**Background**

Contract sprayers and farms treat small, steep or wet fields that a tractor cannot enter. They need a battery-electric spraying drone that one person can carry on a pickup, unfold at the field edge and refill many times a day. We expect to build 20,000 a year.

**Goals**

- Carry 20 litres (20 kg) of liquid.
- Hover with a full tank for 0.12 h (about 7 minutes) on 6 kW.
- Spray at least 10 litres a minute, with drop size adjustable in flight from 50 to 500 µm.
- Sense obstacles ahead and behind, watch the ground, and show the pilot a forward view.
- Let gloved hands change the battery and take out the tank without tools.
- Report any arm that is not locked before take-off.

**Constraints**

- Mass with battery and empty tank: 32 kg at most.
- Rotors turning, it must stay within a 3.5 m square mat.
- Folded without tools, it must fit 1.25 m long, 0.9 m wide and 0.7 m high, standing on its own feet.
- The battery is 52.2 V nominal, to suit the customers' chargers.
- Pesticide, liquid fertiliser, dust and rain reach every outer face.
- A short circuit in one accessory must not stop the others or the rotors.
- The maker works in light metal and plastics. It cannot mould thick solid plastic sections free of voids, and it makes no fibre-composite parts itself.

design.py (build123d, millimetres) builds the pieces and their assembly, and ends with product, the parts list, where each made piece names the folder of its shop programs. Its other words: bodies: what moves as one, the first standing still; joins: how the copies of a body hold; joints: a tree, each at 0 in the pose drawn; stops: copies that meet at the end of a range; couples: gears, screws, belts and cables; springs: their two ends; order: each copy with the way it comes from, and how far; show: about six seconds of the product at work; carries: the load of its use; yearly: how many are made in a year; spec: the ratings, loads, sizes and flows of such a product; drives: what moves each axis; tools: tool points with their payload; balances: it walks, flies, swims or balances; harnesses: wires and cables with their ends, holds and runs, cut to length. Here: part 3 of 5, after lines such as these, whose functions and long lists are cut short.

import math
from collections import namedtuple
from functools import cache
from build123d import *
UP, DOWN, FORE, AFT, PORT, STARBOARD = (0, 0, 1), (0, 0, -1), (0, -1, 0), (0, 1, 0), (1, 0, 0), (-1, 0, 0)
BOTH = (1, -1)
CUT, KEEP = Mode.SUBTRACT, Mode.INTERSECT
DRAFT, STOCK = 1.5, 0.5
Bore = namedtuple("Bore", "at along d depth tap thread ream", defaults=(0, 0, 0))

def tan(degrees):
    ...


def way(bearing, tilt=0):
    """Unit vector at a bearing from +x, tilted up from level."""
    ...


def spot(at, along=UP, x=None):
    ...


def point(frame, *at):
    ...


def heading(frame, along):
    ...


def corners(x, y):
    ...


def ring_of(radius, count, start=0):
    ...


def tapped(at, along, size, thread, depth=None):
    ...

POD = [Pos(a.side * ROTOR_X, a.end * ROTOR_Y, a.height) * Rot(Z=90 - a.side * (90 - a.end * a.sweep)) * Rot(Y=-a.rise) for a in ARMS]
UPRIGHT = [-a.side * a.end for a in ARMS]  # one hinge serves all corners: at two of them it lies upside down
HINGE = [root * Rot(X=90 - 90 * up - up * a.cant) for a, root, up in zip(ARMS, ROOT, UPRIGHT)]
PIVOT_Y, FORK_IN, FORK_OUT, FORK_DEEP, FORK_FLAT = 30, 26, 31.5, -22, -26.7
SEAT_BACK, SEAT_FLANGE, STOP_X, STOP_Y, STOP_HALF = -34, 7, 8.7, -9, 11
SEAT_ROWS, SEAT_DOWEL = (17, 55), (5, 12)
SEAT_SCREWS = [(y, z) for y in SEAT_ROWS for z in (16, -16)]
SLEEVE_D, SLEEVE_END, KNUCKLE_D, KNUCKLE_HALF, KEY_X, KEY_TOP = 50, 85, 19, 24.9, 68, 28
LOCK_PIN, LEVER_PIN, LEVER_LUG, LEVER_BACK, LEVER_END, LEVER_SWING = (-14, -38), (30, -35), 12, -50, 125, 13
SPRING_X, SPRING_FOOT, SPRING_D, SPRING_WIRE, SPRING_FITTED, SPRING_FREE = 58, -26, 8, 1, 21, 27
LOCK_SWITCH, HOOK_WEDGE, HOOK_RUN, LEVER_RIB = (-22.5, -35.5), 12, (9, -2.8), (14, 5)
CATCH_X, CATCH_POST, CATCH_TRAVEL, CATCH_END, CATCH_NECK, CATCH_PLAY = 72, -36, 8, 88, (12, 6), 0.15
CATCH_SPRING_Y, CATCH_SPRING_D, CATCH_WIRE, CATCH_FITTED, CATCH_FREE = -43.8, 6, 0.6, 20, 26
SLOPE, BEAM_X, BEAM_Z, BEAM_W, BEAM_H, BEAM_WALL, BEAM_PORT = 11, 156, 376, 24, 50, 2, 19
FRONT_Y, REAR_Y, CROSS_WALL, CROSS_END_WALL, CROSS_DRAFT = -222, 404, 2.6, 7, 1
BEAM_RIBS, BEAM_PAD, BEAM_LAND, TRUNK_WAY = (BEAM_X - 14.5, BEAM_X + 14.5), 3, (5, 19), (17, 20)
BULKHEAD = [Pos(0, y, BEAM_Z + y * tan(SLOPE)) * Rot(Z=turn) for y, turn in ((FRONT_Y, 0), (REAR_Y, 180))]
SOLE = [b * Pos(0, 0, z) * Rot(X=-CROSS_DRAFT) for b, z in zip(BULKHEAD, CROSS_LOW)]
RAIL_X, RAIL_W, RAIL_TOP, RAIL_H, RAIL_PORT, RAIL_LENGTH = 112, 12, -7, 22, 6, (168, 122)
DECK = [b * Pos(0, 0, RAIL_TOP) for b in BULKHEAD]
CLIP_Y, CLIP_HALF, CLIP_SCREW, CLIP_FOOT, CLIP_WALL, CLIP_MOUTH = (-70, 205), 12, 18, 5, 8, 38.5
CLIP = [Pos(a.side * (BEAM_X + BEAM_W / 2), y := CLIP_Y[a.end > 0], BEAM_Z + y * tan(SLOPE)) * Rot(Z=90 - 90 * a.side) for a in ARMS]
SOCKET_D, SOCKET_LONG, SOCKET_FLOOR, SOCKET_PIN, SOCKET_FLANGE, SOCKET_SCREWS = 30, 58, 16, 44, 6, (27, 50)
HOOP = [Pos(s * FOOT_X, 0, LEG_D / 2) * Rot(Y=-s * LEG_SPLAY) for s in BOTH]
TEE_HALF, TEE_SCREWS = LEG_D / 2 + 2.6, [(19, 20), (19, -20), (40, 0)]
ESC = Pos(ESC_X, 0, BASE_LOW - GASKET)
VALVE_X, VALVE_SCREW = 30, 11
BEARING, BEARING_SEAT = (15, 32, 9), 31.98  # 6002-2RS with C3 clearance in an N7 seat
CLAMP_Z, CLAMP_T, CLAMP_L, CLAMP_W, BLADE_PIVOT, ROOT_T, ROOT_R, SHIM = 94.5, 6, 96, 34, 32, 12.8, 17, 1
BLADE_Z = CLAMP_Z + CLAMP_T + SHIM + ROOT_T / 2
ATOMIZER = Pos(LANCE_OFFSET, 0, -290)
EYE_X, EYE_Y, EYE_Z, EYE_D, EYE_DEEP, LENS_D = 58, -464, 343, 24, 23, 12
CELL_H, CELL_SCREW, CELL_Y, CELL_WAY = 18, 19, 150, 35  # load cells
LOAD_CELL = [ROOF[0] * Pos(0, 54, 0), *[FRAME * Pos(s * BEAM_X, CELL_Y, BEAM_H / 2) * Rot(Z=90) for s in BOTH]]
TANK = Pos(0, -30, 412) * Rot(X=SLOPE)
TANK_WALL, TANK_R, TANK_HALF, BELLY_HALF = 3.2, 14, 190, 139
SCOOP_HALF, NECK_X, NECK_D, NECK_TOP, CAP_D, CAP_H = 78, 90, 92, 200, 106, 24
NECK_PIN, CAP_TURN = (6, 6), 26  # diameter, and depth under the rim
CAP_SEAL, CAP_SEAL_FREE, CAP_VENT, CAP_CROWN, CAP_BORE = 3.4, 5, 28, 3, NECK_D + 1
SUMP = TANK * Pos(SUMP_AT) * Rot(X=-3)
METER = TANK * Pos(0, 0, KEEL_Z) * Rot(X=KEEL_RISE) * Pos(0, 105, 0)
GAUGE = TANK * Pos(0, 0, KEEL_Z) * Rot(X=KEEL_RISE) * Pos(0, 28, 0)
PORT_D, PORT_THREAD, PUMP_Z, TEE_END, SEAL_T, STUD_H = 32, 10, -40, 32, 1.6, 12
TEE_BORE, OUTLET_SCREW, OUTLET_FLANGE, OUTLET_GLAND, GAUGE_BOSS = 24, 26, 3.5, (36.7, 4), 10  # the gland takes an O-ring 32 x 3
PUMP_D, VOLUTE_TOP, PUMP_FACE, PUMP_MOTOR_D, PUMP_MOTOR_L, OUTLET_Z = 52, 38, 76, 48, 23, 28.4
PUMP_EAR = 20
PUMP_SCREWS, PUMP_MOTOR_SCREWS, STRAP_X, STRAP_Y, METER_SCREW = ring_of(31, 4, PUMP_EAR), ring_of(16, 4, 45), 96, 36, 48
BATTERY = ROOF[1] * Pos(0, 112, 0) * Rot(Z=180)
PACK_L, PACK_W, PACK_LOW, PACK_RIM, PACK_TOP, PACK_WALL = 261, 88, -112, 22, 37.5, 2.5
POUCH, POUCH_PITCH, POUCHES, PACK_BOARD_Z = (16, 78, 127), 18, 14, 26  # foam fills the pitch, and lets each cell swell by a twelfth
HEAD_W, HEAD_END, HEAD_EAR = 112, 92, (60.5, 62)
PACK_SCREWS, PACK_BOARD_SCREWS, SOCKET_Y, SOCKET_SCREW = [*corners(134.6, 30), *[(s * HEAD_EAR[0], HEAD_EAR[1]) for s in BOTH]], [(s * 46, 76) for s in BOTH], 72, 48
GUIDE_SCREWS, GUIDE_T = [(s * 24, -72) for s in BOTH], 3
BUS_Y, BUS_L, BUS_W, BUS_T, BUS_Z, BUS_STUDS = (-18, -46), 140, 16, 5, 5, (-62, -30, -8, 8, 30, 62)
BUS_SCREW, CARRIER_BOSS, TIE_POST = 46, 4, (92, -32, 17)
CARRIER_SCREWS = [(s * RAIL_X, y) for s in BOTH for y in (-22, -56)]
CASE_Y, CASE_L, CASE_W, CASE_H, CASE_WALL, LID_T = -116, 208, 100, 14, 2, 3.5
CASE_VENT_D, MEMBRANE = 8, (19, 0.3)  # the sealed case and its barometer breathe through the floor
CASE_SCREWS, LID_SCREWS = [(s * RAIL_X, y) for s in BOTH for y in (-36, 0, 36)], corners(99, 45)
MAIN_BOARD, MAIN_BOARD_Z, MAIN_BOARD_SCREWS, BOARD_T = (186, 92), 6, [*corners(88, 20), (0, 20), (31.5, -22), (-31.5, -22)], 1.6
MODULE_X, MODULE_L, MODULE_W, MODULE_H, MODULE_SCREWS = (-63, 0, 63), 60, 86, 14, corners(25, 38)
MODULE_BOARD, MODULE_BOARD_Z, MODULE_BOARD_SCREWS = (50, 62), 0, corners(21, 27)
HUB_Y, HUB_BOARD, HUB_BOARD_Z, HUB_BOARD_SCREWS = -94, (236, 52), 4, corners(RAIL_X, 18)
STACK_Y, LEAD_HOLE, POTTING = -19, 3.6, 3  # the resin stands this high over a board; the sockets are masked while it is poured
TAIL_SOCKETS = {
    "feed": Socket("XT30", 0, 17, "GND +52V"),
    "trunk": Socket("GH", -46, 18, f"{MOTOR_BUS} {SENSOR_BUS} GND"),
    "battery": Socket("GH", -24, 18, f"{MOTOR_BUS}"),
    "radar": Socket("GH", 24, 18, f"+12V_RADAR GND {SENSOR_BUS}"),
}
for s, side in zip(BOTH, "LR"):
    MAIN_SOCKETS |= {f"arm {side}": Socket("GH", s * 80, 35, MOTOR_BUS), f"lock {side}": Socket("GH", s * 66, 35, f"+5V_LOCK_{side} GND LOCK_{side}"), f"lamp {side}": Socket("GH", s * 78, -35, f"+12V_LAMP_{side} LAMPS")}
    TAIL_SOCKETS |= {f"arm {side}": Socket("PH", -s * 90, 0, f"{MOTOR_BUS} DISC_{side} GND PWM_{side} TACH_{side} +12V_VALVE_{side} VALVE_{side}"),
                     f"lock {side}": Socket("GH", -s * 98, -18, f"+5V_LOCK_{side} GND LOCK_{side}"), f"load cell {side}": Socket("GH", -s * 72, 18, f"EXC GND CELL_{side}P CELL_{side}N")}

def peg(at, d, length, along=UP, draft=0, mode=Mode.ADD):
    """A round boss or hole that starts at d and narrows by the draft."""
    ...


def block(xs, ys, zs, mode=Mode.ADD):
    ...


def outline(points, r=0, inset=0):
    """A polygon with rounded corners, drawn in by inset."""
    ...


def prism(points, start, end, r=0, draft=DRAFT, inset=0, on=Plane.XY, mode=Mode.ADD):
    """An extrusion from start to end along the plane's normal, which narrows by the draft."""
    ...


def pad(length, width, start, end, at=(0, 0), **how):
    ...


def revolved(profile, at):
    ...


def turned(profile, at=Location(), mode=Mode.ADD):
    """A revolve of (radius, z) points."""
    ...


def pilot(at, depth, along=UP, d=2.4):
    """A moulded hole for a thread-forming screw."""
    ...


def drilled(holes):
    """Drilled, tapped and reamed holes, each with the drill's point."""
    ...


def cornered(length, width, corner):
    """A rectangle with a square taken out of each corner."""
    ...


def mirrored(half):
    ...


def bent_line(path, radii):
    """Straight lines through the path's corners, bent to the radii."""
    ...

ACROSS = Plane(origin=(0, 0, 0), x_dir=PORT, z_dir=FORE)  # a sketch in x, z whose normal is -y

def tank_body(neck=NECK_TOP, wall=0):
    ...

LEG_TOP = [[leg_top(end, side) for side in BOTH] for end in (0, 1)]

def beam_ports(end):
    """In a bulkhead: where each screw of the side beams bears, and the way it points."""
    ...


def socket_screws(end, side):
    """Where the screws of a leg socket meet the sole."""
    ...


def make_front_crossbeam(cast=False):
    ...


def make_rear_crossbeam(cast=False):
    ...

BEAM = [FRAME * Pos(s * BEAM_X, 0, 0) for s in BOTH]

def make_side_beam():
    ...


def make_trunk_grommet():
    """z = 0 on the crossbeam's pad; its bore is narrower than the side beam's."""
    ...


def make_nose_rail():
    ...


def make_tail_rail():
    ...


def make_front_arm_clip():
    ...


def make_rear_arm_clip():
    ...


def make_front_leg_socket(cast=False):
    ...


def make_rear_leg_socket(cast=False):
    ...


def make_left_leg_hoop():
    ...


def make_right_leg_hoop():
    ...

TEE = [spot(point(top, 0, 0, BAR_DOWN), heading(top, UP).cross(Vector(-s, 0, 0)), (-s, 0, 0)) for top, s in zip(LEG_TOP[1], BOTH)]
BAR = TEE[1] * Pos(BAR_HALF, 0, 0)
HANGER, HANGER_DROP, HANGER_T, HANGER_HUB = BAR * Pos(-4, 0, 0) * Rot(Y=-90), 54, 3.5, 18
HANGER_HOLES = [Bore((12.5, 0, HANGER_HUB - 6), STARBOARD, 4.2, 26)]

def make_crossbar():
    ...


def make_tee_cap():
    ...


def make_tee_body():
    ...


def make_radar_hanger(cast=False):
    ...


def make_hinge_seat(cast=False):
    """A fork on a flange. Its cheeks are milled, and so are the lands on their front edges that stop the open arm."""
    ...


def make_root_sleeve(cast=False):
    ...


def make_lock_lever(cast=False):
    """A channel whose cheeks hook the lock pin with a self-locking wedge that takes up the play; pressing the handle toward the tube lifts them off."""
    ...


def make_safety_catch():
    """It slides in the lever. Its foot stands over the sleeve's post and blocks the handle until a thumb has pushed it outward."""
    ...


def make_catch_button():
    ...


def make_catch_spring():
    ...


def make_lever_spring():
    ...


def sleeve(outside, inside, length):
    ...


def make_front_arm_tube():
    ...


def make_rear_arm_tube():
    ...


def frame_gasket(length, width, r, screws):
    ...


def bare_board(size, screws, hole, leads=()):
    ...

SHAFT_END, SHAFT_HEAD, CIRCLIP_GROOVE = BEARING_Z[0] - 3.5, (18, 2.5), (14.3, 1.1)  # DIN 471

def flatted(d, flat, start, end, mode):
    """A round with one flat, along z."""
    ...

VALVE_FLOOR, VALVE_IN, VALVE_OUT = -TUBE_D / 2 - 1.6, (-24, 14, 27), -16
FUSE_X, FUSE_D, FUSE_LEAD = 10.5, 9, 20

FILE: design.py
FEED_FUSE = [deck * Pos(BUS_STUDS[3], BUS_Y[0], BUS_Z + BUS_T) for deck in DECK]
ARM_FUSE_SIZE = (14, 9)
ARM_FUSE = [DECK[k // 2] * Pos(up * BUS_STUDS[4], BUS_Y[0], BUS_Z + BUS_T) for k, up in enumerate(UPRIGHT)]


def make_feed_fuse():
    """Its tongue is bolted to the plus bar, so that no wire lies ahead of it."""
    with BuildPart() as piece:
        pad(FUSE_X + 10, 10, 0, 1, (FUSE_X / 2, 0), r=4.5, draft=0)
        peg((FUSE_X, 0, 1), FUSE_D, FUSE_LEAD + 4)
        peg((0, 0, 0), 5.3, 1, mode=CUT)
    return piece.part


def make_arm_fuse():
    """Bolted to the plus bar like the feed fuse; its body stands between the bar and the crossbeam."""
    with BuildPart() as piece:
        pad(10, 17, 0, 1, (0, 3.5), r=4.5, draft=0)
        pad(*ARM_FUSE_SIZE, 1, FUSE_LEAD + 5, (0, FUSE_X), r=3, draft=0)
        peg((0, 0, 0), 5.3, 1, mode=CUT)
    return piece.part


def make_bus_carrier():
    middle = sum(BUS_Y) / 2
    with BuildPart() as piece:
        pad(2 * RAIL_X + RAIL_W, 58, 0, 2.6, (0, middle), r=3)
        pad(BUS_L + 6, 2, 1, BUS_Z + BUS_T + 2, (0, middle), draft=1)  # fence between the poles
        peg((0, BUS_Y[0], 0), 4.6, CARRIER_BOSS, DOWN, 1)  # takes the gate
        for s in BOTH:
            pad(8, 3, 1, TIE_POST[2], (s * TIE_POST[0], TIE_POST[1]), r=1, draft=1)
            for y in BUS_Y:
                peg((s * BUS_SCREW, y, 1), 7, BUS_Z - 1, draft=1)
                peg((s * BUS_SCREW, y, 0), 7, CARRIER_BOSS, DOWN, 1)
                peg((s * BUS_SCREW, y, BUS_Z), 2.3, BUS_Z + CARRIER_BOSS, DOWN, mode=CUT)
                for x in (19, 68):
                    pad(2, BUS_W, 1, BUS_Z, (s * x, y), draft=1)
        with Locations(*CARRIER_SCREWS):
            peg((0, 0, 0), 3.4, 3, mode=CUT)
    return piece.part


CASE_HOLES = [*[tapped((x, y, CASE_H), DOWN, 3, 8) for x, y in LID_SCREWS], *[tapped((x, y, MAIN_BOARD_Z), DOWN, 2.5, 4.1, 4.8) for x, y in MAIN_BOARD_SCREWS]]
PLUG_ROW, PLUG_SLOT, PLUG_RIM, PLUG_RIM_TOP = 35, (176, 14), 3, MAIN_BOARD_Z - 1


def make_board_case(cast=False):
    with BuildPart() as piece:
        pad(CASE_L, CASE_W, 0, CASE_H, r=5)
        for s in BOTH:
            pad(16, 84, 0, 2.6, (s * (RAIL_X - 2), 0), r=3, draft=3)
        pad(CASE_L, CASE_W, CASE_H, CASE_WALL, r=5, inset=CASE_WALL + 0.4, mode=CUT)
        with Locations(*LID_SCREWS):
            peg((0, 0, 1), 8.4, CASE_H - 1, draft=DRAFT)
        with Locations(*MAIN_BOARD_SCREWS):
            peg((0, 0, 1), 6.2, MAIN_BOARD_Z - 1, draft=3)
        for s in BOTH:
            pad(*PLUG_SLOT, PLUG_RIM_TOP, 1, (0, s * PLUG_ROW), r=2, draft=-2, inset=-PLUG_RIM)
            pad(*PLUG_SLOT, PLUG_RIM_TOP, 0, (0, s * PLUG_ROW), r=2, draft=2, mode=CUT)
        with Locations(*CASE_SCREWS):
            peg((0, 0, 0), 3.4, 3, draft=-2, mode=CUT)
        peg((0, 0, 0), CASE_VENT_D, CASE_WALL, draft=-3, mode=CUT)
        if not cast:
            drilled(CASE_HOLES)
    return piece.part


def make_vent_membrane():
    with BuildPart() as piece:
        peg((0, 0, 0), *MEMBRANE, DOWN)
    return piece.part


LID_HOLES = [tapped((at + x, y, LID_T), DOWN, 3, LID_T + 1.5) for at in MODULE_X for x, y in MODULE_SCREWS]


def make_case_lid(cast=False):
    with BuildPart() as piece:
        pad(CASE_L, CASE_W, 0, LID_T, r=5, draft=3)
        for x in MODULE_X:
            pad(50, 62, 0, LID_T, (x, 0), r=3, draft=-3, mode=CUT)
        with Locations(*LID_SCREWS):
            peg((0, 0, 0), 3.4, LID_T, draft=-2, mode=CUT)
        if not cast:
            drilled(LID_HOLES)
    return piece.part


def make_case_gasket():
    return frame_gasket(CASE_L, CASE_W, 5, LID_SCREWS)


def make_socket_gasket():
    """The distribution board shuts each slot of the case on it; only the downward sockets lie outside."""
    with BuildPart() as piece:
        pad(*PLUG_SLOT, 0, 1.5, r=2, draft=0, inset=-PLUG_RIM)
        pad(*PLUG_SLOT, 0, 1.5, r=2, draft=0, mode=CUT)
    return piece.part


def make_module_gasket():
    return frame_gasket(MODULE_L, MODULE_W, 5, MODULE_SCREWS)


MODULE_HOLES = [tapped((x, y, MODULE_BOARD_Z + BOARD_T), UP, 2.5, 5) for x, y in MODULE_BOARD_SCREWS]


def module_block():
    pad(MODULE_L, MODULE_W, 0, MODULE_H, r=5)
    with GridLocations(5.6, 0, 7, 1):
        pad(2.2, MODULE_W - 6, MODULE_H, MODULE_H + 4, draft=3)


def make_module_cover(cast=False):
    with BuildPart() as piece:
        module_block()
        prism(cornered(MODULE_L - 4, MODULE_W - 4, 6.8), 0, MODULE_H - 1.8, r=3, mode=CUT)
        with Locations(*MODULE_SCREWS):
            peg((0, 0, MODULE_H), 3.3, MODULE_H, DOWN, -1, CUT)
        with Locations(*MODULE_BOARD_SCREWS):
            peg((0, 0, MODULE_H - 1), 6.2, MODULE_H - 1 - MODULE_BOARD_Z - BOARD_T, DOWN, DRAFT)
        if not cast:
            drilled(MODULE_HOLES)
    return piece.part


STACK_PITCH, STACK_SOCKET_H = 2.54, 8.5  # 0.1 inch headers, 2 x 8


def make_module_socket():
    with BuildPart() as piece:
        pad(8 * STACK_PITCH, 2 * STACK_PITCH, 0, STACK_SOCKET_H, draft=0)
        with GridLocations(STACK_PITCH, STACK_PITCH, 8, 2):
            pad(0.9, 0.9, 1.5, STACK_SOCKET_H, draft=0, mode=CUT)
    return piece.part


def make_radio_module():
    with BuildPart() as piece:
        module_block()
        pad(8 * STACK_PITCH, 2 * STACK_PITCH, 0, -STACK_PITCH, (0, STACK_Y), draft=0)
        with GridLocations(STACK_PITCH, STACK_PITCH, 8, 2):
            pad(0.64, 0.64, 0, -8.5, (0, STACK_Y), draft=0)
        with Locations(*MODULE_SCREWS):
            peg((0, 0, 0), 3.4, MODULE_H, mode=CUT)
    return piece.part


def make_distribution_board():
    return bare_board(MAIN_BOARD, MAIN_BOARD_SCREWS, 2.7)


def make_flight_board():
    return bare_board(MODULE_BOARD, MODULE_BOARD_SCREWS, 2.7)


def make_spray_board():
    return bare_board(MODULE_BOARD, MODULE_BOARD_SCREWS, 2.7)


def make_tail_board():
    return bare_board(HUB_BOARD, HUB_BOARD_SCREWS, 3.2)


TRAY_WALL, TRAY_GAP, TRAY_H = 1.6, 0.7, 9.5


def make_tail_tray():
    with BuildPart() as piece:
        pad(*HUB_BOARD, TRAY_H, 0, r=3, draft=1, inset=-TRAY_GAP - TRAY_WALL)
        pad(*HUB_BOARD, TRAY_H, TRAY_WALL, r=3, draft=1, inset=-TRAY_GAP, mode=CUT)
        with Locations(*HUB_BOARD_SCREWS):
            peg((0, 0, 1), 7, HUB_BOARD_Z - 1, draft=1)
            peg((0, 0, 0), 3.4, HUB_BOARD_Z, draft=-1, mode=CUT)
    return piece.part


def make_tail_potting():
    with BuildPart() as piece:
        pad(*HUB_BOARD, 1, HUB_BOARD_Z + BOARD_T + POTTING, r=3, draft=0, inset=-TRAY_GAP - 0.5)
        add([make_tail_tray(), Pos(0, 0, HUB_BOARD_Z) * make_tail_board()], mode=CUT)
        with Locations(*HUB_BOARD_SCREWS):
            peg((0, 0, 0), 5.8, TRAY_H, mode=CUT)
        for socket in TAIL_SOCKETS.values():
            pad(5 + len(socket.nets.split()) * {"GH": 1.25, "PH": 2, "XT30": 3.5}[socket.kind], 7, HUB_BOARD_Z, TRAY_H, (socket.x, socket.y), draft=0, mode=CUT)
    return piece.part


# ======== Battery

PACK_FLANGE, SOCKET_H, PLUG_HALF = 140.4, 14, 40
PACK_BOARD_BACK, BUTTON_X, PACK_RIB, PACK_RIB_PITCH = 40.5, -116, 1, 26
SWITCH_Y, SWITCH_TOP, COOLER, COOLER_Y, COOLER_PAD = 52, PACK_BOARD_Z + BOARD_T + 2.3, (100, 40, 3), 50, 2.5
HANDLE, HANDLE_W, HANDLE_SCREWS = [(57, 28), (77, 10), (77, 0), (104, 0), (104, 13), (68, 39)], 22, [(s * x, 0) for s in BOTH for x in (85, 96)]


def pack_plan(half, front=PACK_W / 2, back=PACK_W / 2, head=HEAD_W / 2, end=HEAD_END):
    """The cells' rectangle, and the head that reaches over the crossbeam."""
    return [(x, y) for y, x in mirrored([(-front, half), (back, half), (back, head), (end, head)])]


PACK_BOARD = pack_plan(126, 32, PACK_BOARD_BACK, HEAD_W / 2 - 4.5, 86)
POUCH_Z, POUCH_TAB = PACK_LOW + PACK_WALL + 3, 18
POUCH_X = [(k - (POUCHES - 1) / 2) * POUCH_PITCH for k in range(POUCHES)]


def make_battery_case():
    with BuildPart() as piece:
        pad(PACK_L, PACK_W, PACK_RIM, PACK_LOW, r=6, draft=0.8)
        with GridLocations(PACK_RIB_PITCH, 0, 9, 1):
            pad(5.4, PACK_W + 2 * PACK_RIB, PACK_RIM, PACK_LOW + 4, draft=0.8)
        prism(pack_plan(PACK_FLANGE - 2.3), PACK_RIM, PACK_RIM - PACK_WALL, r=6, draft=0.8)
        pad(2 * HEAD_EAR[0] + 10, 14, PACK_RIM, PACK_RIM - PACK_WALL, (0, HEAD_EAR[1]), r=4, draft=0.8)
        pad(PACK_L, PACK_W, PACK_RIM, PACK_LOW + PACK_WALL, r=6, draft=0.8, inset=PACK_WALL, mode=CUT)
        pad(2 * PLUG_HALF + 1, 21, PACK_RIM - PACK_WALL, PACK_RIM, (0, SOCKET_Y), mode=CUT)
        with Locations(*PACK_SCREWS):
            peg((0, 0, PACK_RIM), 6.4, 9, DOWN, 1)
            pilot((0, 0, PACK_RIM), 9, DOWN)
        with Locations(*PACK_BOARD_SCREWS):
            peg((0, 0, PACK_RIM), 6.2, PACK_BOARD_Z - PACK_RIM, draft=1)
            peg((0, 0, PACK_RIM), 6.2, 5, DOWN, 1)
            pilot((0, 0, PACK_BOARD_Z), 9, DOWN)
    return piece.part


@cache
def battery_lid_body(share):
    wall = share * PACK_WALL
    with BuildPart() as body:
        prism(pack_plan(PACK_L / 2), PACK_RIM - share, PACK_TOP - wall, r=6, draft=1, inset=wall)
    return body.part


def make_battery_lid():
    with BuildPart() as piece:
        add(battery_lid_body(0))
        pad(2 * PACK_FLANGE, PACK_W - 14, PACK_RIM, PACK_RIM + PACK_WALL, r=4)
        pad(2 * HEAD_EAR[0] + 10, 14, PACK_RIM, PACK_RIM + PACK_WALL, (0, HEAD_EAR[1]), r=4)
        add(battery_lid_body(1), mode=CUT)
        peg((BUTTON_X, 0, PACK_TOP), 12.2, 3, DOWN, mode=CUT)
        pad(*COOLER[:2], PACK_TOP - PACK_WALL, PACK_TOP, (0, COOLER_Y), r=6, draft=0, inset=5, mode=CUT)
        with Locations(*PACK_SCREWS):
            peg((0, 0, PACK_RIM), 3.3, 3, mode=CUT)
        with Locations(*HANDLE_SCREWS):
            peg((0, 0, PACK_TOP), 3.9, 3, DOWN, mode=CUT)
    return piece.part


def make_battery_handle():
    """A bow of I-section that takes a gloved hand; z = 0 on the lid."""
    bow = [(x, z) for z, x in mirrored([(z, x) for x, z in HANDLE])]
    with BuildPart() as piece:
        for s in BOTH:
            prism(bow, 0, s * HANDLE_W / 2, r=3.6, draft=0.6, on=ACROSS)
            prism(bow, s * HANDLE_W / 2, s * 1.5, r=3.6, draft=1, inset=3, on=ACROSS, mode=CUT)
        for x, y in HANDLE_SCREWS:
            turned([(0, 1), (3.6, 1), (3.6, 12), (0, 13.5)], Pos(x, y))
            pilot((x, y, 0), 11.4, d=3)
    return piece.part


def make_switch_cooler():
    """Bonded under the lid with its fins out through it; z = 0 under the lid."""
    length, width, thick = COOLER
    with BuildPart() as piece:
        pad(length, width, -thick, 0, r=4, draft=3)
        with GridLocations(6.5, 0, 14, 1):
            pad(2.6, width - 11, 0, 16, draft=2)
    return piece.part


def make_switch_pad():
    with BuildPart() as piece:
        pad(COOLER[0] - 2, COOLER[1] - 2, 0, COOLER_PAD, r=3, draft=0)
    return piece.part


def make_battery_button():
    with BuildPart() as piece:
        block((-7, 7), (-7, 7), (0, 6))
        peg((0, 0, 6), 11.8, PACK_TOP - PACK_BOARD_Z - BOARD_T - 5)
    return piece.part


def make_battery_board():
    with BuildPart() as piece:
        with BuildSketch():
            add(Face(outline(PACK_BOARD, 3)))
            with Locations(*PACK_BOARD_SCREWS):
                Circle(1.6, mode=CUT)
            with Locations(*[(x, s * POUCH_TAB) for x in POUCH_X for s in BOTH]):
                SlotOverall(15, 1.2, rotation=90, mode=CUT)
            with Locations(*[(x, SOCKET_Y) for x in BLADES]):
                SlotOverall(12, 1.2, rotation=90, mode=CUT)
        extrude(amount=BOARD_T)
    return piece.part


def make_pouch_cell():
    with BuildPart() as piece:
        block((-POUCH[0] / 2, POUCH[0] / 2), (-POUCH[1] / 2, POUCH[1] / 2), (0, POUCH[2]))
        for s in BOTH:
            block((-0.5, 0.5), (s * POUCH_TAB - 6.8, s * POUCH_TAB + 6.8), (POUCH[2], PACK_BOARD_Z + BOARD_T + 1 - POUCH_Z))
    return piece.part


def make_cell_cushion():
    with BuildPart() as piece:
        block((-126, 126), (-36, 36), (0, 3))
    return piece.part


CELL_PAD = Pos(0, PACK_WALL - PACK_W / 2, PACK_RIM) * Rot(X=0.8 - 90) * Pos(0, 24, 0)


def make_cell_pad():
    with BuildPart() as piece:
        block((-122, 122), (-18, 18), (0, 3))
    return piece.part


def make_cell_spacer():
    with BuildPart() as piece:
        pad(POUCH[2] - 7, POUCH[1] - 4, 0, POUCH_PITCH - POUCH[0], draft=0)
    return piece.part


BLADES = range(-33, 34, 6)  # five of 50 A for each pole, two for data


def make_battery_plug():
    with BuildPart() as piece:
        block((-PLUG_HALF, PLUG_HALF), (-10, 10), (SOCKET_H, PACK_BOARD_Z))
        for x in BLADES:
            block((x - 0.6, x + 0.6), (-7.2, 7.2), (SOCKET_H, PACK_BOARD_Z - 2), CUT)
    return piece.part


TERMINAL_Y, TERMINAL_Z, LINK, LINK_R = SOCKET_Y + 17, 7, (3, 12), 4.5
TERMINALS = [BATTERY * Pos(s * BUS_STUDS[3], TERMINAL_Y, TERMINAL_Z) for s in BOTH]  # plus, minus


def make_battery_socket():
    """Twelve blades, and two screw terminals with a barrier between them. Its frame is the battery's."""
    with BuildPart() as piece:
        block((-PLUG_HALF - 1, PLUG_HALF + 1), (SOCKET_Y - 11, SOCKET_Y + 11), (0, SOCKET_H))
        block((-15, 15), (SOCKET_Y, TERMINAL_Y + 6), (0, TERMINAL_Z))
        block((-1, 1), (SOCKET_Y + 11, TERMINAL_Y + 10), (0, 18))
        pad(2 * SOCKET_SCREW + 12, 14, 0, 4, (0, SOCKET_Y), r=4, draft=0)
        for x in BLADES:
            block((x - 0.6, x + 0.6), (SOCKET_Y - 7, SOCKET_Y + 7), (SOCKET_H, PACK_BOARD_Z - 3))
        for s in BOTH:
            peg((s * SOCKET_SCREW, SOCKET_Y, 0), 4.5, 4, mode=CUT)
            peg((s * BUS_STUDS[3], TERMINAL_Y, TERMINAL_Z), 5, 6, DOWN, mode=CUT)
    return piece.part


def link_path(pole):
    """On the rear deck: from a bus bar, up and over the crossbeam, to the socket's terminal."""
    y, foot, terminal = BUS_Y[pole], BUS_Z + BUS_T + LINK[0] / 2, DECK[1].inverse() * TERMINALS[pole]
    end = point(terminal, 0, -5.5, LINK[0] / 2)
    return [Vector(end.X, y - 6, foot), Vector(end.X, y + 9.5, foot), Vector(end.X, y + 9.5, end.Z - (end.Y - y - 9.5) * tan(CROSS_DRAFT)), end], [LINK_R] * 2


def link_holes(pole):
    terminal = DECK[1].inverse() * TERMINALS[pole]
    return [Bore((terminal.position.X, BUS_Y[pole], BUS_Z + BUS_T), UP, 5.5, 5), Bore(point(terminal, 0, 0, LINK[0]), heading(terminal, DOWN), 5.5, 5)]


def power_link(pole):
    path, radii = link_path(pole)
    with BuildPart() as piece:
        with BuildSketch(Plane(origin=path[0], x_dir=UP, z_dir=AFT)):
            Rectangle(*LINK)
        sweep(path=bent_line(path, radii))
        drilled(link_holes(pole))
    return piece.part


def make_plus_link():
    return power_link(0)


def make_minus_link():
    return power_link(1)


GUIDE_BACK = BEAM_X - BEAM_W / 2


def make_battery_guide():
    """A channel with a ledge and two ribs; its tongue is a detent over the battery's lid, whose 45 degree back lets go at a pull of 40 N."""
    half, face = PACK_W / 2, GUIDE_BACK - GUIDE_T
    taper = (PACK_RIM - PACK_LOW) * tan(0.8)
    with BuildPart() as ribs:
        for s in BOTH:
            pad(2.6, -PACK_LOW - 12, face + 1, face - 14, (s * 12, PACK_LOW / 2 - 7), draft=0.6, on=Plane.YZ)
        for z, lean in ((PACK_RIM, 0.8), (-30, 30)):  # along the case's wall, and a lead-in
            split(bisect_by=Plane(origin=(PACK_L / 2 + 0.3, 0, z), z_dir=way(0, -lean)))
    with BuildPart() as piece:
        prism([(taper - half - 3.4, PACK_LOW - 4), (half - taper + 3.4, PACK_LOW - 4), (half + 3, -12), (-half - 3, -12)], GUIDE_BACK, GUIDE_BACK - 24, r=3, draft=0.6, on=Plane.YZ)
        prism([(taper - half - 0.2, PACK_LOW + 0.05), (half - taper + 0.2, PACK_LOW + 0.05), (half + 0.2, PACK_RIM), (-half - 0.2, PACK_RIM)], face, GUIDE_BACK - 25, draft=-0.6, on=Plane.YZ, mode=CUT)
        add(ribs.part)
        pad(26, PACK_TOP + 18, GUIDE_BACK, face, (0, PACK_TOP / 2 - 7), r=4, on=Plane.YZ)
        prism([(face + x, PACK_RIM + PACK_WALL + z) for x, z in ((1, -1.55), (-1.8, 1.25), (-1.8, 2.2), (1, 11))], -10, 10, draft=0, on=ACROSS)
        for y, z in GUIDE_SCREWS:
            peg((face, y, z), 4.5, GUIDE_T, PORT, mode=CUT)
    return piece.part


# ======== Tank and pumps

GAUGE_D, MOUTH_D = 12, 80
TANK_HOLES = [Bore(point(TANK.inverse() * place, 0, 0, 0), heading(TANK.inverse() * place, UP), d, TANK_WALL + 2) for place, d in ((SUMP, TEE_BORE + 1), (GAUGE, GAUGE_D + 0.5))]
TANK_HOLES += [Bore((NECK_X, 0, NECK_TOP), DOWN, MOUTH_D, TANK_WALL + 2)]


def make_tank():
    with BuildPart() as piece:
        add(tank_body())
        add(tank_body(NECK_TOP - TANK_WALL, TANK_WALL), mode=CUT)
        drilled(TANK_HOLES)
    return piece.part


def grip_ribs(d, count, start, end, size=3):
    with PolarLocations(d / 2 + size / 2 - 2.2, count):
        pad(size + 2, size, start, end, draft=1)

def bayonet_slots():
    """Each leads a pin of the neck up a ramp and over a detent."""
    seat, top, entry = -CAP_SEAL - NECK_PIN[1] - NECK_PIN[0] / 2, -CAP_SEAL - NECK_PIN[1] + NECK_PIN[0] / 2 + 1, -NECK_D / 2 * way(CAP_TURN).Y
    slot = [(3.1, top), (3.1, seat), (-1.2, seat), (-2.6, seat + 0.5), (-5, seat + 0.5), (entry + 3.6, seat - 1), (entry + 4.5, -CAP_H), (entry - 6, -CAP_H), (entry - 5, top)]
    with BuildPart() as slots:
        with PolarLocations(0, 2):
            prism(slot, -36, -70, draft=0, on=ACROSS)
    return slots.part


def make_tank_cap():
    """z = 0 under its crown."""
    with BuildPart() as piece:
        peg((0, 0, 5 - CAP_H), CAP_D - 6, CAP_H - 5 + CAP_CROWN, draft=1)
        grip_ribs(CAP_D - 5, 10, 5 - CAP_H, 1.5, 4)
        for turn in (0, 60, 120):
            pad(CAP_D - 16, 2.4, 3, 7, on=Plane.XY.rotated((0, 0, turn)))
        peg((0, 0, 0), CAP_BORE, CAP_H, DOWN, -0.6, CUT)
        add(bayonet_slots(), mode=CUT)
        for x, y, d in [(0, 0, 3), *[(x, y, 2.5) for x, y in ring_of(4.4, 4, 45)]]:
            peg((x, CAP_VENT + y, 0), d, CAP_CROWN, mode=CUT)
    return piece.part


def make_cap_seal():
    return sleeve(CAP_BORE + 0.7, MOUTH_D, CAP_SEAL_FREE)


def make_vent_valve():
    """Its skirt lets air into the tank and keeps the liquid in."""
    with BuildPart() as piece:
        turned([(0, -1.6), (3, -1.4), (7, -0.4), (7, 0), (1.5, 0), (1.5, CAP_CROWN), (2.1, CAP_CROWN), (1, CAP_CROWN + 2.5), (0, CAP_CROWN + 2.5)])
    return piece.part


def make_port_seal():
    return sleeve(PORT_D - 0.4, 23, 2)


def make_outlet_socket():
    """Hot-plate welded under the tank's floor, which stays flush inside; the tee is pushed in and screwed on from below."""
    r, gland, deep = PORT_D / 2 + 0.1, OUTLET_GLAND[0] / 2, OUTLET_GLAND[1] - STUD_H
    with BuildPart() as piece:
        turned([(r, 0), (32, 0), (31.9, -2.4), (20.5, -2.4), (20.4, -STUD_H), (gland + 0.5, -STUD_H), (gland + 0.05, 0.6 - STUD_H), (gland, deep), (r + 0.1, deep)])
        for s in BOTH:
            peg((0, s * OUTLET_SCREW, -1), 7.6, STUD_H - 1, DOWN, 1)
            pad(2.2, 4, -1, -STUD_H, (0, s * (OUTLET_SCREW - 4.5)), draft=1)
            pilot((0, s * OUTLET_SCREW, -STUD_H), STUD_H - 1.6, d=2.9)
    return piece.part


GAUGE_THREAD = [tapped((0, 0, -GAUGE_BOSS), UP, GAUGE_D, GAUGE_BOSS + 2)]


def make_gauge_boss(cast=False):
    """Spin-welded under the tank; the gauge screws in from outside."""
    with BuildPart() as piece:
        turned([(5.1, 0), (15, 0), (14.9, -2.4), (9.7, -2.4), (9.5, -GAUGE_BOSS), (5.3, -GAUGE_BOSS)])
        if not cast:
            drilled(GAUGE_THREAD)
    return piece.part


TEE_TOP, TEE_LOW, TEE_LEDGE, STRAINER_BORE = -0.5, PUMP_Z - 34, -16, 18


def make_outlet_tee():
    """Its upright holds the strainer between a ledge and the drain cap."""
    r, neck = PORT_D / 2, -STUD_H - 1
    with BuildPart() as piece:
        for s in BOTH:
            pad(39, 8, 0, s * (OUTLET_SCREW + 5), (0, 4 - STUD_H - OUTLET_FLANGE - OUTLET_SCREW * tan(0.6)), r=1, draft=0.6, on=ACROSS)
        split(bisect_by=Plane.XY.offset(-STUD_H), keep=Keep.BOTTOM)
        turned([(0, TEE_TOP), (r - 1, TEE_TOP), (r, TEE_TOP - 2), (r, neck), (r - 0.6, neck), (r - 0.6, TEE_LOW + 12), (r, TEE_LOW + 11), (r, TEE_LOW), (0, TEE_LOW)])
        for s in BOTH:
            turned([(0, 0), (14, 0), (14, TEE_END - 14), (r, TEE_END - 12), (r, TEE_END), (0, TEE_END)], spot((0, 0, PUMP_Z), (s, 0, 0), UP))
        for s in BOTH:
            peg((0, 0, TEE_LEDGE + 1 + s), TEE_BORE, 60, (0, 0, s), -0.7, CUT)
            peg((0, 0, PUMP_Z), 22, TEE_END, (s, 0, 0), -1.5, CUT)
            peg((0, s * OUTLET_SCREW, -STUD_H), 3.9, 5, DOWN, mode=CUT)
        peg((0, 0, TEE_LEDGE), STRAINER_BORE, 2, draft=-3, mode=CUT)
    return piece.part


def make_strainer():
    """The liquid runs down into it and out through its windows; it comes out with the dirt when the drain cap is off."""
    low, r = TEE_LOW - SEAL_T, STRAINER_BORE / 2
    with BuildPart() as piece:
        turned([(r, low), (11.3, low), (11.3, low + 3), (r + 1.2, low + 3), (r + 1.2, TEE_LEDGE - 3), (11.85, TEE_LEDGE - 3), (11.85, TEE_LEDGE), (r, TEE_LEDGE)])
        for z in (-8.5, 9.5, -26.5):
            with PolarLocations(r, 4):
                pad(6, 11, PUMP_Z + z, min(PUMP_Z + z + 16.5, TEE_LEDGE - 4), draft=0, mode=CUT)
    return piece.part


def make_drain_cap():
    with BuildPart() as piece:
        peg((0, 0, 11), PORT_D + 6.5, 14, DOWN, 1)
        grip_ribs(PORT_D + 7.5, 6, 11, -2, 4)
        peg((0, 0, 0), PORT_D, 12, mode=CUT)
    return piece.part


INLET_D, UNION_D, UNION_FACE, UNION_L, COLLAR_LIP, COLLAR_MOUTH = 24, 29, 2, 7, 3, 1 - PORT_THREAD - SEAL_T
COLLAR_THREAD = [tapped((0, 0, COLLAR_MOUTH), UP, PORT_D, PORT_THREAD + 2, PORT_THREAD + 5.5)]


def make_pump_collar(cast=False):
    """A union nut: its lip draws the pump's union end onto the seal, and the pump itself does not turn."""
    top = UNION_L + COLLAR_LIP
    with BuildPart() as piece:
        peg((0, 0, COLLAR_MOUTH), PORT_D + 6, top - COLLAR_MOUTH, draft=0.8)
        grip_ribs(PORT_D + 7.4, 20, COLLAR_MOUTH, top - 1, 2.6)
        peg((0, 0, COLLAR_MOUTH), PORT_D - 2.2, UNION_L - COLLAR_MOUTH, draft=0.6, mode=CUT)
        peg((0, 0, UNION_L), INLET_D + 1, COLLAR_LIP, draft=1, mode=CUT)
        if not cast:
            drilled(COLLAR_THREAD)
    return piece.part


def make_union_end():
    """Spin-welded on the volute's inlet, behind the collar."""
    with BuildPart() as piece:
        turned([(EYE_R + 0.3, 0), (UNION_D / 2, 0), (UNION_D / 2 - 0.1, UNION_L), (INLET_D / 2 + 0.06, UNION_L), (INLET_D / 2, UNION_FACE), (EYE_R + 0.4, UNION_FACE)])
    return piece.part


OUTLET = (15, 46, OUTLET_Z)
CHAMBER_R, CHAMBER_Z, EYE_R = (20.6, 20.9), 24.6, 9
SPINDLE_Z, SPINDLE_L, SPINDLE_SEAT = 19.4, 42, 4.1
THRUST_RING, BUSH_D = (9, 4.05, 1.5), 7
RING_SEAT = (22.4, 25, 1.55)  # for an O-ring 45 x 2


def make_volute():
    r = PUMP_D / 2
    with BuildPart() as piece:
        turned([(0, UNION_FACE), (INLET_D / 2, UNION_FACE), (INLET_D / 2 + 0.24, 22.2), (r - 2.8, 22.4), (r - 2.4, 34.6), (r + 1.2, 34.8), (r + 1.4, VOLUTE_TOP), (0, VOLUTE_TOP)])
        with Locations(*PUMP_SCREWS):
            peg((0, 0, VOLUTE_TOP), 10, 3.5, DOWN, 2)
            peg((0, 0, VOLUTE_TOP), 3.3, 3.6, DOWN, mode=CUT)
        peg((OUTLET[0], 8, OUTLET_Z), 9.2, OUTLET[1] - 8, AFT)
        turned([(0, 0), (EYE_R + 0.4, 0), (EYE_R, CHAMBER_Z), (CHAMBER_R[0], CHAMBER_Z), (CHAMBER_R[1], VOLUTE_TOP), (0, VOLUTE_TOP)], mode=CUT)
        turned([(RING_SEAT[0], VOLUTE_TOP), (RING_SEAT[0], VOLUTE_TOP - RING_SEAT[2]), (RING_SEAT[1], VOLUTE_TOP - RING_SEAT[2]), (RING_SEAT[1], VOLUTE_TOP)], mode=CUT)
        peg(OUTLET, 7, OUTLET[1] - 6, FORE, 0.6, CUT)
        pad(2.2, INLET_D - 3, CHAMBER_Z - THRUST_RING[2], 16, draft=1)  # a bar across the inlet carries the spindle and its thrust ring
        peg((0, 0, CHAMBER_Z - THRUST_RING[2]), 8, 5.5, DOWN, 2)
        peg((0, 0, SPINDLE_Z - 0.2), SPINDLE_SEAT, 5, mode=CUT)
    return piece.part


MAGNET_Z, MAGNET_L, CAN_TOP = 43, 12, 59


IMPELLER_BORE = [Bore((0, 0, CAN_TOP - 3.3), DOWN, BUSH_D, 32)]
BUSH_ENDS = (CHAMBER_Z + 0.2, CAN_TOP - 3.3)


def make_impeller(cast=False):
    low, top = BUSH_ENDS[0] + THRUST_RING[2], MAGNET_Z + MAGNET_L
    with BuildPart() as piece:
        turned([(3.1, low), (5, low), (5.2, 33), (19.5, 33), (19.4, 35.4), (6, 35.4), (5.85, MAGNET_Z), (4.98, MAGNET_Z), (4.8, top), (3.25, top), (2.95, 33)])
        for k in range(6):
            pad(12, 1.8, 33, 25.4, (12.4, 4), draft=1, on=Plane.XY.rotated((0, 0, 60 * k)))
        if not cast:
            drilled(IMPELLER_BORE)
    return piece.part


def make_impeller_bush():
    """Carbon, on a ceramic spindle between two ceramic rings; its flange takes the thrust toward the inlet."""
    (low, top), (flange, bore, thick) = BUSH_ENDS, THRUST_RING
    with BuildPart() as piece:
        turned([(bore / 2, low), (flange / 2, low), (flange / 2, low + thick), (BUSH_D / 2, low + thick), (BUSH_D / 2, top - 0.4), (BUSH_D / 2 - 0.4, top), (bore / 2, top)])
    return piece.part


def make_pump_can():
    """The closed shell between the wet and the dry magnets."""
    with BuildPart() as piece:
        turned([(12.2, VOLUTE_TOP), (26.4, VOLUTE_TOP), (26.3, VOLUTE_TOP + 2), (13.6, VOLUTE_TOP + 2), (13.3, CAN_TOP), (4.2, CAN_TOP), (4.1, CAN_TOP + 4), (0, CAN_TOP + 4), (0, CAN_TOP + 2.4),
                (SPINDLE_SEAT / 2, CAN_TOP + 2.4), (SPINDLE_SEAT / 2, CAN_TOP - 1.6), (11.9, CAN_TOP - 1.6)])
    return piece.part


CUP_D, CUP_BORE, CUP_FLOOR, CUP_HUB, CUP_END = 41, 38.04, 64, 16, 74
CUP_HOLES = [tapped((CUP_HUB / 2, 0, 70), STARBOARD, 3, 6.5, 7.2)]


def make_magnet_cup(cast=False):
    stock = STOCK * cast
    with BuildPart() as piece:
        turned([(CUP_BORE / 2 - stock * 0.6, MAGNET_Z), (CUP_D / 2 + 0.5, MAGNET_Z), (CUP_D / 2, CUP_FLOOR + 2), (CUP_HUB / 2 + 0.2, CUP_FLOOR + 2), (CUP_HUB / 2 - 0.1, CUP_END),
                (2.5 - stock * 1.4, CUP_END), (2.5 - stock * 0.8, CUP_FLOOR), (17.8, CUP_FLOOR), (18.1, MAGNET_Z + MAGNET_L), (CUP_BORE / 2 - stock * 1.3, MAGNET_Z + MAGNET_L)])
        if not cast:
            drilled(CUP_HOLES)
    return piece.part


KEY_HOLE = [Bore((PUMP_D / 2, 0, 70), STARBOARD, 3.5, 5)]


def make_pump_housing(cast=False):
    r, foot = PUMP_D / 2, VOLUTE_TOP + 2
    with BuildPart() as piece:
        turned([(r - 2.6, foot), (r + 0.4, foot), (r - 0.4, PUMP_FACE), (10, PUMP_FACE), (10.1, PUMP_FACE - 3), (r - 3.2, PUMP_FACE - 3)])
        for k, (x, y) in enumerate(PUMP_SCREWS):
            pad(5, 3, foot, foot + 9, (27, 0), on=Plane.XY.rotated((0, 0, PUMP_EAR + 90 * k)))
            peg((x, y, foot), 7, 10, draft=1)
            peg((x, y, foot), 7, 1.95, DOWN, 1)  # bears on the volute's ear
            pilot((x, y, foot + 10), 12, DOWN)
        with Locations(*PUMP_MOTOR_SCREWS):
            peg((0, 0, PUMP_FACE), 3.4, 3, DOWN, mode=CUT)
        if not cast:
            drilled(KEY_HOLE)
    return piece.part


PUMP_BACK, PUMP_COVER_H, PUMP_COVER_SCREWS = PUMP_FACE + PUMP_MOTOR_L, 9, ring_of(16, 2)


def make_pump_motor():
    with BuildPart() as piece:
        peg((0, 0, PUMP_FACE), PUMP_MOTOR_D, PUMP_MOTOR_L)
        peg((0, 0, PUMP_FACE), 5.06, 20, mode=CUT)
        with Locations(*PUMP_MOTOR_SCREWS):
            peg((0, 0, PUMP_FACE), 3, 7, mode=CUT)
        with Locations(*PUMP_COVER_SCREWS):
            peg((0, 0, PUMP_BACK), 3, 7, DOWN, mode=CUT)
    return piece.part


def make_pump_shaft():
    with BuildPart() as piece:
        peg((0, 0, CUP_END), 4.98, PUMP_FACE + 20 - CUP_END)
        flatted(4.98, 2, CUP_FLOOR + 0.5, CUP_END, Mode.ADD)
    return piece.part


def lead_notch():
    with BuildPart() as notch:
        pad(10, 12, 0, 5.5, (0, -PUMP_MOTOR_D / 2), draft=3)
    return notch.part


def make_pump_cover():
    r, top = PUMP_MOTOR_D / 2, PUMP_COVER_H
    with BuildPart() as piece:
        turned([(r - 2, 0), (r, 0), (r - 1.5, top - 2), (r - 3.5, top), (0, top), (0, top - 2), (r - 4.4, top - 2), (r - 3.4, top - 3)])
        with Locations(*PUMP_COVER_SCREWS):
            peg((0, 0, top - 1), 7, top - 1, DOWN, 1)
            peg((0, 0, 0), 3.8, top, draft=0.6, mode=CUT)
        add(lead_notch(), mode=CUT)
    return piece.part


def strap_bore():
    along = STRAP_X - TEE_END - SEAL_T - VOLUTE_TOP - 2
    bore = [(PUMP_D / 2 + 0.4 - 0.8 * (along + x) / (PUMP_FACE - VOLUTE_TOP - 2), x) for x in (-9, 9)]
    return revolved([(0, -9), *bore, (0, 9)], spot((0, 0, 0), PORT, UP))


def make_pump_strap():
    """A saddle under the pump housing; z = 0 on the pump's axis."""
    top = -PUMP_Z - STUD_H
    with BuildPart() as piece:
        turned([(0, -7), (PUMP_D / 2 + 3, -6), (PUMP_D / 2 + 3, 6), (0, 7)], spot((0, 0, 0), PORT, UP))
        split(bisect_by=Plane.XY, keep=Keep.BOTTOM)
        pad(11, 2 * STRAP_Y + 11, 0, -3, r=5)
        add(strap_bore(), mode=CUT)
        for s in BOTH:
            peg((0, s * STRAP_Y, 0), 9.6, top, draft=1)
            peg((0, s * STRAP_Y, -3), 3.8, top + 3, draft=-0.6, mode=CUT)
    return piece.part


def make_tank_stud():
    """Spin-welded to the tank, so that no screw pierces it."""
    with BuildPart() as piece:
        turned([(0, 0), (9, 0), (8.9, 2), (4.4, 2), (4.1, STUD_H), (1.45, STUD_H), (1.3, 1.6), (0, 1.6)])
    return piece.part


METER_PORT = (26, 38, -STUD_H - 10)


def make_flow_meter():
    x, y, z = METER_PORT
    with BuildPart() as piece:
        pad(76, 48, -3, -34, r=5, draft=0)
        pad(2 * METER_SCREW + 12, 14, -STUD_H, -STUD_H - 4, r=5, draft=0)
        for s in BOTH:
            peg((s * x, 0, z), 9.6, y, FORE)
            turned([(0, 0), (7.5, 0), (7.5, y - 4), (5, y - 4), (5, y - 1.5), (7, y - 1.5), (7, y), (0, y)], spot((s * x, 0, z), AFT))  # push-in coupling with its release ring
            peg((s * x, -y, z), 4.6, 2 * y, AFT, mode=CUT)
            peg((s * METER_SCREW, 0, 0), 3.9, 20, DOWN, mode=CUT)
    return piece.part


HOSE_D, HOSE_LIFT = 8, 8
HOSE_CLIP = [SOLE[1] * Pos(-s * 130, 36, 0) * Rot(X=180) for s in BOTH]


def make_hose_clip():
    with BuildPart() as piece:
        pad(22, 18, 0, 2, r=2, draft=0)
        pad(HOSE_D + 4, HOSE_LIFT + 6, -5, 5, (0, HOSE_LIFT / 2 + 3), r=3, draft=0, on=ACROSS)
        peg((0, -5, HOSE_LIFT), HOSE_D, 10, AFT, mode=CUT)
    return piece.part


def make_level_gauge():
    with BuildPart() as piece:
        with BuildSketch():
            RegularPolygon(9.5, 6, major_radius=False)
        extrude(amount=-14)
        turned([(0, 0), (GAUGE_D / 2, 0), (GAUGE_D / 2, 14), (4, 16), (4, 70), (0, 70)])
    return piece.part


PEG_D, PEG_FLANGE, MOUNT_GROMMET = 8, 2, (8, 12, 16, 1.5, 2)
CELL_TOP = CELL_H - PEG_FLANGE - MOUNT_GROMMET[4]


def make_tank_peg():
    """Spin-welded under the tank. It snaps through the grommet of a load cell, so that the tank is placed and held by the cells alone and lifts out with a pull."""
    r, neck = PEG_D / 2, PEG_FLANGE + MOUNT_GROMMET[3] + 2 * MOUNT_GROMMET[4]
    with BuildPart() as piece:
        turned([(1.6, 0), (8, 0), (8, PEG_FLANGE - 0.1), (r, PEG_FLANGE), (r, neck), (r + 0.7, neck + 0.6), (r + 0.7, neck + 1.4), (2.4, neck + 5), (0, neck + 5.5), (0, neck + 2), (1.4, neck + 2)])
    return piece.part


def make_load_cell():
    _, hole, _, panel, _ = MOUNT_GROMMET
    with BuildPart() as piece:
        pad(2 * CELL_SCREW + 10, 22, 0, 4, r=4, draft=0)
        turned([(9, 4), (10.5, 4), (10.5, CELL_TOP), (hole / 2, CELL_TOP), (hole / 2, CELL_TOP - panel), (9, CELL_TOP - panel)])
        for s in BOTH:
            peg((s * CELL_SCREW, 0, 0), 4.5, 4, mode=CUT)
    return piece.part


# ======== Standard parts

CAP_HEAD = {2.5: (4.5, 2), 3: (5.5, 2.5), 4: (7, 3), 5: (8.5, 4), 6: (10, 5)}  # ISO 4762: head, key
BUTTON_HEAD = {3: (5.7, 1.65, 2), 4: (7.6, 2.2, 2.5), 5: (9.5, 2.75, 3)}  # ISO 7380: head, height, key
PAN_HEAD = {2.9: (5.5, 2.4), 3.5: (6.6, 2.9)}
SHOULDER = {8: (6, 11, 4.58, 2.6, 13, 5.5, 4), 10: (8, 13, 6.22, 3.1, 16, 7, 5)}  # ISO 7379: thread, undercut and head with their lengths, key
NUT = {4: (7, 3.2, 5), 6: (10, 5.2, 7), 12: (18, 6, 6)}  # across flats, hexagon, height


def key_socket(key, top, deep):
    with BuildSketch(Plane.XY.offset(top)) as hexagon:
        RegularPolygon(key / 2, 6, major_radius=False)
    extrude(hexagon.sketch, -deep, mode=CUT)


@cache
def cap_screw(d, length):
    head, key = CAP_HEAD[d]
    with BuildPart() as piece:
        turned([(0, -length), (0.4 * d, -length), (d / 2, 0.1 * d - length), (d / 2, 0), (head / 2, 0), (head / 2, 0.9 * d), (0.45 * head, d), (0, d)])
        key_socket(key, d, 0.55 * d)
    return piece.part


@cache
def button_screw(d, length):
    head, high, key = BUTTON_HEAD[d]
    with BuildPart() as piece:
        turned([(0, -length), (0.4 * d, -length), (d / 2, 0.1 * d - length), (d / 2, 0), (head / 2, 0), (head / 2, 0.2 * high), (0.38 * head, 0.7 * high), (0.22 * head, high), (0, high)])
        key_socket(key, high, 0.6 * high)
    return piece.part


@cache
def tapping_screw(d, length):
    head, high = PAN_HEAD[d]
    with BuildPart() as piece:
        turned([(0, -length), (0.3, -length), (d / 2, 0.8 * d - length), (d / 2, 0), (head / 2, 0), (head / 2, 0.55 * high), (0.33 * head, high), (0, high)])
        key_socket(0.7 * d, high, 0.55 * high)
    return piece.part


@cache
def nut(d):
    flats, hexagon, high = NUT[d]
    with BuildPart() as piece:
        with BuildSketch():
            RegularPolygon(flats / 2, 6, major_radius=False)
        extrude(amount=hexagon)
        peg((0, 0, 0), 0.9 * flats, high)
        peg((0, 0, 0), d, high, mode=CUT)
    return piece.part


def dowel(d, length):
    with BuildPart() as piece:
        peg((0, 0, 0), d, length)
        chamfer(piece.edges().filter_by(GeomType.CIRCLE), 0.1 * d)
    return piece.part


def make_set_screw():
    with BuildPart() as piece:
        peg((0, 0, 0), 3, 5, DOWN)
        key_socket(1.5, 0, 2)
    return piece.part


@cache
def shoulder_screw(d, length):
    """z = 0 at the end of the shoulder."""
    size, reach, neck, undercut, head, high, key = SHOULDER[d]
    r, relief, top = d / 2, 0.47 * d, length + high
    with BuildPart() as piece:
        turned([(0, -reach), (size / 2 - 0.6, -reach), (size / 2, 0.6 - reach), (size / 2, -undercut), (neck / 2, -undercut), (neck / 2, 0), (relief, 0), (r, r - relief), (r, length - d / 4),
                (relief, length - d / 4), (relief, length), (head / 2, length), (head / 2, top - 0.5), (head / 2 - 0.5, top), (0, top)])
        key_socket(key, top, 0.6 * high)
    return piece.part


def make_pivot_bush():
    with BuildPart() as piece:
        turned([(4.03, 1), (7.5, 1), (7.5, 0), (5, 0), (5, -7.9), (4.8, -8.5), (4.03, -8.5)])
    return piece.part


def make_circlip():  # DIN 471
    with BuildPart() as piece:
        with BuildSketch():
            with Locations((0, 0.4)):
                Circle(8.9)
            with Locations((0, -8)):
                RectangleRounded(10, 5, 1.5)
                Rectangle(3.3, 8, mode=CUT)
            Circle(CIRCLIP_GROOVE[0] / 2, mode=CUT)
            with Locations((3.3, -8.5), (-3.3, -8.5)):
                Circle(0.85, mode=CUT)
        extrude(amount=1)
    return piece.part


def grommet(bore, hole, outside, panel, lip):
    with BuildPart() as piece:
        turned([(bore / 2, -lip), (outside / 2, -lip), (outside / 2, 0), (hole / 2, 0), (hole / 2, panel), (outside / 2, panel), (outside / 2, panel + lip), (bore / 2, panel + lip)])
    return piece.part


def make_lock_switch():
    """A threaded proximity switch over the hook's tip, behind the lock pin, where metal comes only while the hook is home."""
    with BuildPart() as piece:
        peg((0, 0, 0), 5, 14, DOWN)
        with BuildSketch():
            RegularPolygon(4, 6, major_radius=False, rotation=30)
        extrude(amount=5)
    return piece.part


def bearing_ring(outer):
    bore, outside, width = BEARING
    return sleeve(outside, 20.46, width) if outer else sleeve(20.4, bore, width)


def o_ring(bore, cord):
    with BuildPart() as piece:
        Torus((bore + cord) / 2, cord / 2)
    return piece.part


# ======== Assembly


def copies(piece, frames, *places):
    return [frame * place * piece for frame in frames for place in places or [Location()]]


def above(points, z):
    return [Pos(x, y, z) for x, y in points]


def below(points, z):
    return [Pos(x, y, z) * Rot(X=180) for x, y in points]


def pair(x=0, y=0):
    return [(x, y), (-x, -y)]


WORLD = [Location()]
TOPSIDE = [hinge * Pos(0, PIVOT_Y, 0) * Rot(X=90 - 90 * up) for hinge, up in zip(HINGE, UPRIGHT)]
PIVOT_WASHER, PIVOT_LENGTH = (16, 8.4, 1.6), 65
PIVOT_END = Pos(0, 0, FORK_OUT + PIVOT_WASHER[2] - PIVOT_LENGTH)
SPRAYER = [pod * ATOMIZER for pod in POD[2:]]
VALVE = [pod * Pos(VALVE_X, 0, VALVE_FLOOR) for pod in POD[2:]]
CONTROLLER = [pod * ESC for pod in POD]
TRAY = DECK[1] * Pos(0, HUB_Y, 0)
SOCKETS = [*LEG_TOP[0], *LEG_TOP[1]]
GUIDE = [BATTERY, BATTERY * Rot(Z=180)]
STRAP = [SUMP * Pos(s * STRAP_X, 0, PUMP_Z) * Rot(Z=90 - 90 * s) for s in BOTH]
STUDS = [SUMP * at for at in below(corners(STRAP_X, STRAP_Y), 0)] + [METER * at for at in below(pair(METER_SCREW), 0)]
PEGS = [cell * Pos(0, 0, CELL_H) * Rot(Y=180 - draft) for cell, draft in zip(LOAD_CELL, (0, 1, 1))]
PIVOTS = pair(y=BLADE_PIVOT)
FOLDED_BLADES = [at * Rot(Z=180) for at in above(PIVOTS, BLADE_Z)]
EYES = Pos(0, EYE_Y, EYE_Z)

if __name__ == "__main__":
    assembly = Compound(children=[
        BULKHEAD[0] * make_front_crossbeam(),  # Front crossbeam-1
        BULKHEAD[1] * make_rear_crossbeam(),  # Rear crossbeam-1
        *copies(make_side_beam(), BEAM),  # Side beam
        *[BULKHEAD[end] * spot(at, -along) * cap_screw(5, 20) for end in (0, 1) for at, along in beam_ports(end)],  # Beam screw
        *copies(make_trunk_grommet(), BULKHEAD, *[spot((s * BEAM_X, -BEAM_PAD, 0), FORE, PORT) for s in BOTH]),  # Trunk grommet
        *copies(make_hinge_seat(), HINGE),  # Hinge seat
        *copies(dowel(*SEAT_DOWEL), HINGE, *[spot((SEAT_BACK - SEAT_DOWEL[1] / 2, y, 0), PORT) for y in SEAT_ROWS]),  # Seat dowel
        *copies(cap_screw(6, 14), HINGE, *[spot((SEAT_BACK + SEAT_FLANGE, y, z), PORT) for y, z in SEAT_SCREWS]),  # Seat screw
        *copies(dowel(8, 65), HINGE, Pos(*LOCK_PIN, -32.5)),  # Lock pin
        *copies(make_lock_switch(), HINGE, Pos(*LOCK_SWITCH, FORK_OUT)),  # Lock switch
        *copies(make_nose_rail(), DECK[:1], *above(pair(RAIL_X), -RAIL_H / 2)),  # Nose rail
        *copies(make_tail_rail(), DECK[1:], *above(pair(RAIL_X), -RAIL_H / 2)),  # Tail rail
        *copies(cap_screw(4, 12), DECK, *[spot((x, CROSS_WALL, z - RAIL_H / 2), AFT) for x, z in corners(RAIL_X, RAIL_PORT)]),  # Rail screw
        *copies(make_front_arm_clip(), CLIP[:2]),  # Front arm clip
        *copies(make_rear_arm_clip(), CLIP[2:]),  # Rear arm clip
        *copies(button_screw(4, 10), CLIP, *[spot((CLIP_FOOT, s * CLIP_SCREW, 0), PORT) for s in BOTH]),  # Clip screw
        HOOP[0] * make_left_leg_hoop(),  # Left leg hoop-1
        HOOP[1] * make_right_leg_hoop(),  # Right leg hoop-1
        *copies(make_front_leg_socket(), LEG_TOP[0]),  # Front leg socket
        *copies(make_rear_leg_socket(), LEG_TOP[1]),  # Rear leg socket
        *copies(button_screw(4, 40), SOCKETS, spot((SOCKET_D / 2, 0, SOCKET_PIN), PORT)),  # Leg screw
        *copies(nut(4), SOCKETS, spot((-SOCKET_D / 2, 0, SOCKET_PIN), STARBOARD)),  # Leg nut
        *[spot(at, heading(SOLE[end], DOWN)) * Pos(0, 0, SOCKET_FLANGE) * cap_screw(5, 14) for end in (0, 1) for s in BOTH for at in socket_screws(end, s)],  # Socket screw
        BAR * make_crossbar(),  # Crossbar-1
        *copies(make_tee_body(), TEE),  # Tee body
        *copies(make_tee_cap(), TEE),  # Tee cap
        *copies(tapping_screw(3.5, 13), TEE, *above(TEE_SCREWS[:2], 4)),  # Tee screw
        *copies(tapping_screw(3.5, 32), TEE, *above(TEE_SCREWS[2:], TEE_HALF)),  # Crossbar screw
        HANGER * make_radar_hanger(),  # Radar hanger-1
        HANGER * spot(HANGER_HOLES[0].at, PORT) * button_screw(4, 35),  # Hanger screw-1
        HANGER * Rot(Z=180) * spot(HANGER_HOLES[0].at, PORT) * nut(4),  # Hanger nut-1
        *copies(make_root_sleeve(), HINGE),  # Root sleeve
        *copies(make_pivot_bush(), TOPSIDE, Pos(0, 0, KNUCKLE_HALF), Pos(0, 0, -KNUCKLE_HALF) * Rot(X=180)),  # Pivot bush
        *copies(sleeve(*PIVOT_WASHER), TOPSIDE, Pos(0, 0, FORK_OUT)),  # Pivot washer
        *copies(shoulder_screw(8, PIVOT_LENGTH), TOPSIDE, PIVOT_END),  # Pivot bolt
        *copies(nut(6), TOPSIDE, PIVOT_END * Rot(X=180)),  # Pivot nut
        *copies(make_lock_lever(), HINGE),  # Lock lever
        *copies(dowel(6, 32), HINGE, Pos(*LEVER_PIN, -16)),  # Lever pin
        *copies(make_lever_spring(), HINGE, spot((SPRING_X, SPRING_FOOT, 0), FORE)),  # Lever spring
        *copies(make_safety_catch(), HINGE),  # Safety catch
        *copies(make_catch_button(), HINGE),  # Catch button
        *copies(tapping_screw(2.9, 9.5), HINGE, spot((CATCH_X, LEVER_BACK - CATCH_PLAY - 2, 0), FORE)),  # Catch screw
        *copies(make_catch_spring(), HINGE, spot((CATCH_END, CATCH_SPRING_Y, 0), PORT)),  # Catch spring
        *copies(make_front_arm_tube(), HINGE[:2]),  # Front arm tube
        *copies(make_rear_arm_tube(), HINGE[2:]),  # Rear arm tube
